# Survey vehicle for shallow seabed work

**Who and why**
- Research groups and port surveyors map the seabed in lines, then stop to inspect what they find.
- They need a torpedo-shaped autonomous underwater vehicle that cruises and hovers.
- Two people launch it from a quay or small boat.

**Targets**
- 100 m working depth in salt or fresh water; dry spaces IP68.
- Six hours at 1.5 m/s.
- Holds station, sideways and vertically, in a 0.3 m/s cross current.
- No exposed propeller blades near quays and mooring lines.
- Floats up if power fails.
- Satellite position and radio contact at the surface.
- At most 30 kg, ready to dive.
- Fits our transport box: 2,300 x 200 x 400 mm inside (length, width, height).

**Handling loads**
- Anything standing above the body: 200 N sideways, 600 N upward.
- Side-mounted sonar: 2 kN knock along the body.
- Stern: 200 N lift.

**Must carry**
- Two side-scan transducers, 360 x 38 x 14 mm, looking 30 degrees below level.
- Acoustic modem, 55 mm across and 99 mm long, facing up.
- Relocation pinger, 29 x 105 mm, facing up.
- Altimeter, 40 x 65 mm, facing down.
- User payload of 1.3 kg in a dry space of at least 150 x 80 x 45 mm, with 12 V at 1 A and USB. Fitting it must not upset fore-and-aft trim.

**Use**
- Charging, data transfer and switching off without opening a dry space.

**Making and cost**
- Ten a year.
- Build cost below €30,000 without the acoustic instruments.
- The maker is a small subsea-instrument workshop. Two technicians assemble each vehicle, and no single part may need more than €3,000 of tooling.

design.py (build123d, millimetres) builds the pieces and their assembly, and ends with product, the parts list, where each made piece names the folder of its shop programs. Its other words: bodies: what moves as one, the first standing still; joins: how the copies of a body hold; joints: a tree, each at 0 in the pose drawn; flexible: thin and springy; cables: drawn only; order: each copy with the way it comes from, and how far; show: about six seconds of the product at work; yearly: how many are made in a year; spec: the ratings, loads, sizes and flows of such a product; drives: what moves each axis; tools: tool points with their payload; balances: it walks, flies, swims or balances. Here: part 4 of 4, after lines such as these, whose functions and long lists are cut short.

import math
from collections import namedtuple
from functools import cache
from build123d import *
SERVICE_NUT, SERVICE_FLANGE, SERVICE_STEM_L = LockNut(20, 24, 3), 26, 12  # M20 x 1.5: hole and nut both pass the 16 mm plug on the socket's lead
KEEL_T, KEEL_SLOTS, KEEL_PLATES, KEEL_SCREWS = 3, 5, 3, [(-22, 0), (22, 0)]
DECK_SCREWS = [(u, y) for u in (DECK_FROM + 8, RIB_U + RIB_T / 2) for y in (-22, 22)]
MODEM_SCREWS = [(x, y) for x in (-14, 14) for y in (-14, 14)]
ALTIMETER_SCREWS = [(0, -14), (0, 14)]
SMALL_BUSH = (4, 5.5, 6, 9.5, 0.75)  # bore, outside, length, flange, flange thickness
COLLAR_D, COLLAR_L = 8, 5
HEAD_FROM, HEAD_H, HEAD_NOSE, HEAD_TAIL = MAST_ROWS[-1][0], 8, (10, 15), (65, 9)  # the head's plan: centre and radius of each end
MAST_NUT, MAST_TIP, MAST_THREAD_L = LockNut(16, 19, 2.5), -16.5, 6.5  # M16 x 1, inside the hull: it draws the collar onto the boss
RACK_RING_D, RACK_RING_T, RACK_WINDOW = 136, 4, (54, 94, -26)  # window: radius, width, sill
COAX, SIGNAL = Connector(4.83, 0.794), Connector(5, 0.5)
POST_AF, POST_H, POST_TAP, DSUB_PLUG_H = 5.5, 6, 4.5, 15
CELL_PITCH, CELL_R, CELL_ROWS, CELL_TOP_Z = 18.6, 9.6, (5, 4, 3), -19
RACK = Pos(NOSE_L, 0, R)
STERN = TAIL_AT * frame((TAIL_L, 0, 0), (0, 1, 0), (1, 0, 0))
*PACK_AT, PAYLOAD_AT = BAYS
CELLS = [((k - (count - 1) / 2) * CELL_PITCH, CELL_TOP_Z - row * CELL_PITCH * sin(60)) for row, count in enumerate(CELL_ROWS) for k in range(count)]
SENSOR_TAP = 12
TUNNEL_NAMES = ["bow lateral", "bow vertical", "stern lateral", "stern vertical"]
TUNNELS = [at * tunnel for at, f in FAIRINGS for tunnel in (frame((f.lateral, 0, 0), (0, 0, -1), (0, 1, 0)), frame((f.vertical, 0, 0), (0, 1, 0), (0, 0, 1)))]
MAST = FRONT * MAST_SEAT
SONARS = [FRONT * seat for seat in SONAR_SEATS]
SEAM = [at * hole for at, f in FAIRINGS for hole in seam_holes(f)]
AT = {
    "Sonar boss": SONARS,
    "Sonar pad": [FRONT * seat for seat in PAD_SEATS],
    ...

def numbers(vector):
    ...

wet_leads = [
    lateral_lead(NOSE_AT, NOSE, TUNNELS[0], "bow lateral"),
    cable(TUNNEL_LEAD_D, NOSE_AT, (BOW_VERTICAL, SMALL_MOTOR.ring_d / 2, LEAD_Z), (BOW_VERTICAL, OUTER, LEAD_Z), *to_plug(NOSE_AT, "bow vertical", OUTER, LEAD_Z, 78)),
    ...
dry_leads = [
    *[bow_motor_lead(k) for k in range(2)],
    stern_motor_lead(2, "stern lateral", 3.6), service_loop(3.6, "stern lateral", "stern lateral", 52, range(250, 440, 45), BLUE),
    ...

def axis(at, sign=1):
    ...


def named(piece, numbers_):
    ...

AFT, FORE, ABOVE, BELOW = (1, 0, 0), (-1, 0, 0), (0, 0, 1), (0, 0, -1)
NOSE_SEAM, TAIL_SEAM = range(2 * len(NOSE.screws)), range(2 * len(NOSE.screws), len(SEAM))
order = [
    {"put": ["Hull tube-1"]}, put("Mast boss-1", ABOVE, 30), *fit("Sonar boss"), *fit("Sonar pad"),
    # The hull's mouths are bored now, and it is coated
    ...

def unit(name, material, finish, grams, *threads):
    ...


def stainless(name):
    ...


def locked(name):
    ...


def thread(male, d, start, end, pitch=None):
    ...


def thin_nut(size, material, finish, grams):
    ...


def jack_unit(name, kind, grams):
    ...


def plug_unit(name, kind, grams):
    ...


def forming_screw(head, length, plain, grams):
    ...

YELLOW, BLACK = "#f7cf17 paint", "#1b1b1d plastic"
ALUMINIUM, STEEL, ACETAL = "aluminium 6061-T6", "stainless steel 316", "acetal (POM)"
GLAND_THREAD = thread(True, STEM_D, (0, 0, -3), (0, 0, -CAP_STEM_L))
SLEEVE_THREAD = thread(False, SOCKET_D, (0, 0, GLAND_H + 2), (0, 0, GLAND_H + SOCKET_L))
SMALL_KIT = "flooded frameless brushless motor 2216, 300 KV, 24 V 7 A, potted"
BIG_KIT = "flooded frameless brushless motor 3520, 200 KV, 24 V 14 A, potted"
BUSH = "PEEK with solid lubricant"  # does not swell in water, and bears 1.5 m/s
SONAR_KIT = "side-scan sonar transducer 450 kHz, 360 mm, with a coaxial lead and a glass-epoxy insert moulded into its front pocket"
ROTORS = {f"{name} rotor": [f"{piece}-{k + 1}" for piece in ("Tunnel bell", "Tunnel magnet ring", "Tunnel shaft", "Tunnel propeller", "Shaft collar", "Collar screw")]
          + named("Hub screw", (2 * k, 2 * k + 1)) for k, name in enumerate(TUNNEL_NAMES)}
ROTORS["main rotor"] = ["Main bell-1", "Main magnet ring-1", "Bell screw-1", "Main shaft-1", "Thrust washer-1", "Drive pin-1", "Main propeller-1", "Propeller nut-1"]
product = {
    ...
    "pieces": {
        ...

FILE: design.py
        "Sonar screw": locked("ISO7380 M4x12"),
        "Seam screw": stainless("ISO10642 M3x8"),
        "Arm screw": forming_screw("countersunk", 8, 1.6, 0.3),
        "Duct screw": forming_screw("countersunk", 10, 1.6, 0.4),
        "Hub screw": locked("ISO4762 M2.5x8"),
        "Key screw": forming_screw("cheese-head", 10, 0, 0.6),
        "Cone screw": locked("ISO4762 M2.5x20"),
        "Spider screw": locked("ISO4762 M3x10"),
        "Rack screw": locked("ISO4762 M4x10"),
        "Neck screw": locked("ISO4762 M4x16"),
        "Anode screw": stainless("ISO4762 M4x16"),
        "Tray screw": stainless("ISO7045 M3x10"),
        "Board screw": stainless("ISO7045 M3x6"),
        "Computer screw": stainless("ISO7045 M2.5x6"),
        "Runner screw": locked("ISO7045 M3x8"),
        "Probe screw": stainless("ISO7045 M3x6"),
        "Brake screw": locked("ISO7045 M3x6"),
        "Plug screw": stainless("ISO7045 M3x5"),
        "Cup screw": stainless("TAPPING 2.9x9.5"),
        "Collar screw": locked("ISO4026 M2.5x3"),
        "Bell screw": locked("ISO4026 M4x6"),
        "Gland nut": stainless("ISO4035 M10"),  # set with thread locker, like the next two
        "Mast nut": thin_nut(MAST_NUT, "brass", "nickel", 2.6),
        "Service nut": thin_nut(SERVICE_NUT, STEEL, "stainless steel", 5),
        "Sonar circlip": {**unit("shaft circlip DIN 471 10 x 1, groove 9.6 x 1.1", "stainless spring steel 301", "stainless steel", 0.43), "flexible": True},
        "Propeller nut": stainless("ISO7040 M5"),  # tightened to 1 N m: the pin drives, the insert locks
        "Drive pin": stainless("ISO2338 2x14"),  # a push fit, shut in by the slot in the hub
        "Seam insert": stainless("INSERT M3x4"),
        "Deck insert": stainless("INSERT M4x6"),
        "Keel insert": stainless("INSERT M4x6"),
        "Standoff": {"bought": "STANDOFF M3x10"},
        "Computer standoff": {"bought": "STANDOFF M2.5x10"},
        "Jack post": unit("male-female hexagon standoff M3 x 6 + 6, 5.5 across flats, brass", "brass", "brass", 1.4,
                          thread(True, 3, (0, 0, -0.75), (0, 0, -POST_H)), thread(False, 3, (0, 0, POST_H), (0, 0, POST_H - POST_TAP))),
        "Cap socket": unit("D-sub socket 17W5, 5 contacts of 20 A and 12 of 7.5 A", "steel and PBT", "nickel", 26),
        "Cap plug": unit("D-sub plug 17W5, 5 contacts of 20 A and 12 of 7.5 A, potted", "steel and PBT", "nickel", 28),
        "Coax socket": jack_unit("SMC coaxial bulkhead socket, 50 ohm, 10-32 UNF", COAX, 2.2),
        "Coax plug": plug_unit("SMC coaxial cable plug, 50 ohm, 6.5 across", COAX, 2),
        "Signal socket": jack_unit("circular panel socket M5 x 0.5, keyed, 3 or 4 poles, 1 A", SIGNAL, 2),
        "Signal plug": plug_unit("circular cable plug M5 x 0.5, keyed, 3 or 4 poles, 1 A, 6.5 across", SIGNAL, 2),
        "Stem potting": unit("clear marine potting epoxy", "epoxy", "clear", 21),
        "Sonar potting": unit("black marine potting epoxy", "epoxy", BLACK, 0.1),
        "Cap O-ring": {"bought": "ORING 135x3.5", "material": "rubber NBR"},
        "Gland O-ring": {"bought": "ORING 10x1.5", "material": "rubber NBR"},
        "Mast O-ring": {"bought": "ORING 13.5x1.5", "material": "rubber NBR"},
        "Sonar O-ring": {"bought": "ORING 7.5x1.5", "material": "rubber NBR"},
        "Cable bush": {**unit("nylon snap bush (open cable grommet) for a 22 mm hole, 3 mm panel", "PA6", BLACK, 0.9), "flexible": True},
        "Tunnel bush": unit("flanged plain bush 4 x 5.5 x 6, flange 9.5, plastic", BUSH, "dark grey plastic", 0.15),
        "Main bush": unit("flanged plain bush 6 x 8 x 8, flange 12, plastic", BUSH, "dark grey plastic", 0.35),
        "Shaft collar": unit("shaft collar DIN 705 A 4", STEEL, "stainless steel", 1.4, thread(False, 2.5, (COLLAR_D / 2, 0, 0), (SMALL_BUSH[0] / 2, 0, 0))),
        "Tunnel stator": unit(SMALL_KIT, "copper and silicon steel, potted in epoxy", "copper", 42),
        "Tunnel magnet ring": unit(SMALL_KIT, "stainless steel ring with coated neodymium magnets", "nickel", 22),
        "Main stator": unit(BIG_KIT, "copper and silicon steel, potted in epoxy", "copper", 135),
        "Main magnet ring": unit(BIG_KIT, "stainless steel ring with coated neodymium magnets", "nickel", 72),
        "Bulkhead socket": unit("subsea bulkhead socket M10, keyed, 3 to 8 poles, 15 A", STEEL, "stainless steel", 24, GLAND_THREAD, {**SLEEVE_THREAD, "male": True}),
        "Service socket": unit("subsea socket M20 x 1.5, keyed, 8 poles, moulded on its lead", STEEL, "stainless steel", 36,
                               thread(True, SERVICE_NUT.d, (0, 0, -3), (0, 0, -SERVICE_STEM_L)), {**SLEEVE_THREAD, "male": True}),
        "Cable plug": unit("subsea cable plug, keyed, with locking sleeve, 15 A", "polyurethane", BLACK, 8, SLEEVE_THREAD),
        "Dummy plug": unit("subsea dummy plug with locking sleeve", "polyurethane", "#c0281e plastic", 5, SLEEVE_THREAD),
        "Blank": unit("blank penetrator M10", "aluminium 7075-T6", "black anodised aluminium", 8, GLAND_THREAD),
        "Depth sensor": unit("depth sensor 30 bar, I2C, 5 V, M10", "aluminium 7075-T6", "red anodised aluminium", 12, GLAND_THREAD),
        "Vacuum port": unit("vacuum test port M10 with sealing screw", "aluminium 7075-T6", "blue anodised aluminium", 12, GLAND_THREAD),
        "Relief valve": unit("pressure relief valve M10 for battery housings, opens outward at 1 bar", "aluminium 7075-T6", "black anodised aluminium", 13, GLAND_THREAD),
        "Anode": unit("zinc anode 32 x 11", "zinc", "zinc", 62),
        "Modem": unit("acoustic modem 55 mm, 24 to 32 kHz, 12 V 6 W, RS-232", "acetal and polyurethane", "#0e0e10 paint", 320,
                      *[thread(False, 4, (x, y, 0), (x, y, SENSOR_TAP)) for x, y in MODEM_SCREWS]),
        "Pinger": unit("self-contained relocation pinger 29 mm, water-activated", "acetal", "#f2d628 plastic", 100, thread(False, 4, (0, 0, 0), (0, 0, SENSOR_TAP))),
        "Altimeter": unit("echo sounder altimeter 40 mm, 12 V 1 W, RS-232", "acetal and polyurethane", BLACK, 130,
                          *[thread(False, 4, (x, y, 0), (x, y, -SENSOR_TAP)) for x, y in ALTIMETER_SCREWS]),
        "Sonar bar": unit(SONAR_KIT, "piezoceramic in polyurethane", "#242422 plastic", 382),
        "Sonar insert": unit(SONAR_KIT, "FR4", "green", 13),
        "Compass": unit("three-axis compass module 8 x 8, I2C, 3.3 V", "FR4", "#1f3f8f plastic", 0.5),
        "Antenna": unit("satellite and 2.4 GHz combination antenna 18 x 14, fed from below, tuned for epoxy potting on a 44 mm ground plane", "ceramic", "#c9b79a plastic", 8),
        "Strobe": unit("white strobe LED 1 W on a 12 mm disc", "aluminium", "clear", 1),
        "Reed switch": unit("bistable reed switch M8, 100 V 0.5 A", "PA6", BLACK, 6, thread(True, 8, (0, 0, 0), (0, 0, -RACK_RING_T))),
        "Battery pack": unit("lithium-ion battery pack 6S6P, 21.6 V 17.4 Ah, 30 A, with protection board and thermistor", "18650 cells in shrink sleeve", "#2558b0 plastic", 1800),
        "Speed controller": unit("reversible sensorless brushless speed controller 4S to 8S (34 V) 20 A", "FR4 on aluminium", "#1f3f8f plastic", 28),
        "Brake resistor": unit("aluminium-clad wirewound brake resistor 1.2 ohm, 25 W, 600 J, with a two-core lead", "aluminium", "gold anodised aluminium", 16),
        "Computer": unit("single-board computer 85 x 56 with solid-state disk, 5 V 6 W", "FR4", "green", 85),
        "Sonar board": unit("side-scan sonar processor board, USB, 5 V 2.5 W", "FR4", "#1f3f8f plastic", 45),
        "Attitude unit": unit("attitude and heading unit for a remote compass, USB, 5 V 0.5 W", "FR4", "#d8701c plastic", 18),
        "Radio module": unit("satellite receiver and wireless LAN module, USB, 5 V 1 W", "FR4", "#a8231c plastic", 14),
    },
    "bodies": {"hull": ["Hull tube-1"], **ROTORS},
    "joins": [
        # TIG fillets of 3 mm all round, with 5356 filler
        *[[name, "Hull tube-1", "weld"] for piece in ("Sonar boss", "Sonar pad") for name in named(piece, range(len(AT[piece])))], ["Mast boss-1", "Hull tube-1", "weld"],
        *[[f"Seam insert-{k + 1}", "Nose lower shell-1" if k in NOSE_SEAM else "Tail lower shell-1", "press"] for k in range(len(SEAM))],
        *[[name, "Nose lower shell-1", "press"] for name in named("Deck insert", range(len(DECK_SCREWS)))],
        *[[f"Keel insert-{k + 1}", "Nose lower shell-1" if k < len(KEEL_SCREWS) else "Tail lower shell-1", "press"] for k in range(len(AT["Keel insert"]))],
        *[[name, "Tray-1", "press"] for piece in ("Standoff", "Computer standoff") for name in named(piece, range(len(AT[piece])))],
        *[[name, "Tray-1", "snap"] for name in named("Cable bush", range(len(AT["Cable bush"])))],
        *[[f"Tunnel bush-{k + 1}", f"Bearing tube-{k // 2 + 1}", "press"] for k in range(2 * len(TUNNELS))],
        *[[f"{a}-{k + 1}", f"{b}-{k + 1}", how] for k in range(len(TUNNELS))
          for a, b, how in (("Tunnel stator", "Bearing tube", "glue"), ("Tunnel magnet ring", "Tunnel bell", "glue"), ("Tunnel shaft", "Tunnel bell", "press"))],
        *[[name, "Stern tube-1", "press"] for name in named("Main bush", range(2))],
        ["Main stator-1", "Stern tube-1", "glue"], ["Main magnet ring-1", "Main bell-1", "glue"],
        *[[name, "Mast-1", "glue"] for name in ("Mast stem-1", "Mast cap-1", "Ground plane-1", "Strobe-1", "Compass-1")], ["Stem potting-1", "Mast stem-1", "glue"],
        ["Antenna-1", "Ground plane-1", "glue"], *[[f"Sonar potting-{k + 1}", f"Sonar stem-{k + 1}", "glue"] for k in range(len(SONARS))],
        *[[f"Sonar insert-{k + 1}", f"Sonar bar-{k + 1}", "glue"] for k in range(len(SONARS))],
        # The guide rails lie on a bed of elastic polyurethane
        *[[name, "Hull tube-1", "glue"] for name in named("Guide rail", range(len(SONARS)))],
        *[[name, "Tail lower shell-1", "glue"] for name in ("Lead clip-1", "Service bracket-1", "Stern float-1")], ["Waist float-1", "Tail upper shell-1", "glue"],
        ["Nose float-1", "Nose lower shell-1", "glue"], ["Bow float-1", "Nose upper shell-1", "glue"],
        *[[name, "Hull tube-1", "glue"] for name in named("Sonar saddle", range(len(SONARS)))],
    ],
    "joints": [{"name": name, "type": "hinge", "on": "hull", "moves": f"{name} rotor", "at": numbers(at.position), "axis": numbers(axis(at))}
               for name, at in zip([*TUNNEL_NAMES, "main"], [*TUNNELS, STERN])],
    # Direct drives. A tunnel motor gives 0.032 N m/A and turns 4,000 rpm for about 12 N; the main motor 0.048 N m/A and 3,500 rpm for about 40 N.
    "drives": [*[{"joint": name, "by": [f"Tunnel stator-{k + 1}", f"Tunnel magnet ring-{k + 1}"], "rated": 0.15, "peak": 0.22, "speed": 24000} for k, name in enumerate(TUNNEL_NAMES)],
               {"joint": "main", "by": ["Main stator-1", "Main magnet ring-1"], "rated": 0.5, "peak": 0.65, "speed": 21000}],
    "tools": [{"on": "Tray-1", "at": numbers((RACK * PAYLOAD_AT * Pos(0, 0, CELLS[CELL_ROWS[0]][1])).position), "payload_kg": 1.3}],
    "balances": True,
    # Rails
    #   Battery, 21.6 V: two packs, each by an XT60 lead of 4 mm2 to the power board. Diodes keep them apart on every path.
    #   Thruster bus, 21.6 V, 29 A rated and 42 A peak: from each pack a fuse of 30 A, an ideal-diode switch that ramps the bus up at 1 V/ms, and a shunt.
    #     XT30 leads to five speed controllers, each behind its own fuse: 10 A for a tunnel (7 A peak), 15 A for the main (14 A peak).
    #     The diodes let no braking current back, so a chopper that lives on the bus itself switches the brake resistor in at 27.5 V and out at 26.7 V.
    #     That takes 630 W, against 520 W and 9 J from all five drives at once. Its 5 A fuse passes such pulses, and opens if the switch sticks.
    #   Standby, 21.6 V: from each pack a fuse of 5 A, ahead of the thruster fuse. The packs are charged through these, at 3 A, from the socket in the keel.
    #   12 V 2 A and 5 V 3 A: converters on standby behind relay K1, one lead to the control board, which passes 5 V on to the computer.
    #   Payload: 12 V 1 A from the power board, and a free USB socket on the computer.
    # Drives: each motor by its wet lead, plug, bulkhead socket and motor lead to its speed controller; throttle from the control board, which reads
    #   the bus voltage and each pack's current, and holds that under 22 A. They are sensorless and have no brakes.
    #   The leads of the rear cap, the mast and the sonar bars unplug at the patch plate, which frees the rack. Each plug of mast and sonar
    #   passes its boss, so these are wired and potted on the bench.
    # Sensors: modem and altimeter (12 V, RS-232), depth sensor (5 V, I2C), leak probes, hull vacuum and strobe on the control board; sonar bars on the
    #   sonar board; antenna on the radio module; compass on the attitude unit; those three on the computer's USB; Ethernet out through the charging socket.
    #   On the control board only modem and altimeter, which are wired alike, share a four-pole plug; computer and depth sensor each have their own kind.
    #   The hull is pumped down when it is closed, and the vacuum is read before each dive with the fairings on.
    # Stop: one pole of a hand magnet, passed over the hull's crown, opens the bistable reed switch and drops K1 and the bus; the other pole closes it.
    #   On a leak, lost vacuum, too great a depth or a low battery, the control board drives it up nose first with the vertical and main thrusters,
    #   100 m in about 90 s, and calls by modem, radio and strobe. It drops the bus only on overcurrent.
    "cables": wet_leads + dry_leads,
    "order": order,
    # The propellers are right-handed: turning backward about its axis, the main one drives ahead and the vertical ones drive down
    "show": [
        {"light": True, "move": {"main": -720}, "seconds": 1, "steady": True},
        {"move": {"main": -1440, "bow vertical": -1080, "stern vertical": -1080}, "seconds": 1.5, "steady": True},
        {"move": {"main": -2520, "bow lateral": 1080, "stern lateral": 1080}, "seconds": 1.5, "steady": True},
        {"move": {"main": -3960, "bow vertical": 0, "stern vertical": 0, "bow lateral": 0, "stern lateral": 0}, "seconds": 2, "steady": True},
    ],
    "spec": {"grams": 26000, "size": [2018, None, None], "volts": 21.6, "ip": 68, "run_hours": 6,
             "loads": [{"on": "Main propeller-1", "newtons": 40, "way": list(FORE)},  # full thrust
                       {"on": "Mast-1", "newtons": 200, "way": [0, 1, 0], "at": numbers((MAST * Pos(HEAD_NOSE[0], 0, HEAD_FROM)).position)},  # a hand
                       {"on": "Mast-1", "newtons": 600, "way": list(ABOVE)},  # snatched out of the water by its mast
                       {"on": "Sonar bar-1", "newtons": 2000, "way": list(AFT)},  # a knock at 0.5 m/s
                       {"on": "Duct-1", "newtons": 200, "way": list(ABOVE)}]},  # the stern lifted by its duct
}
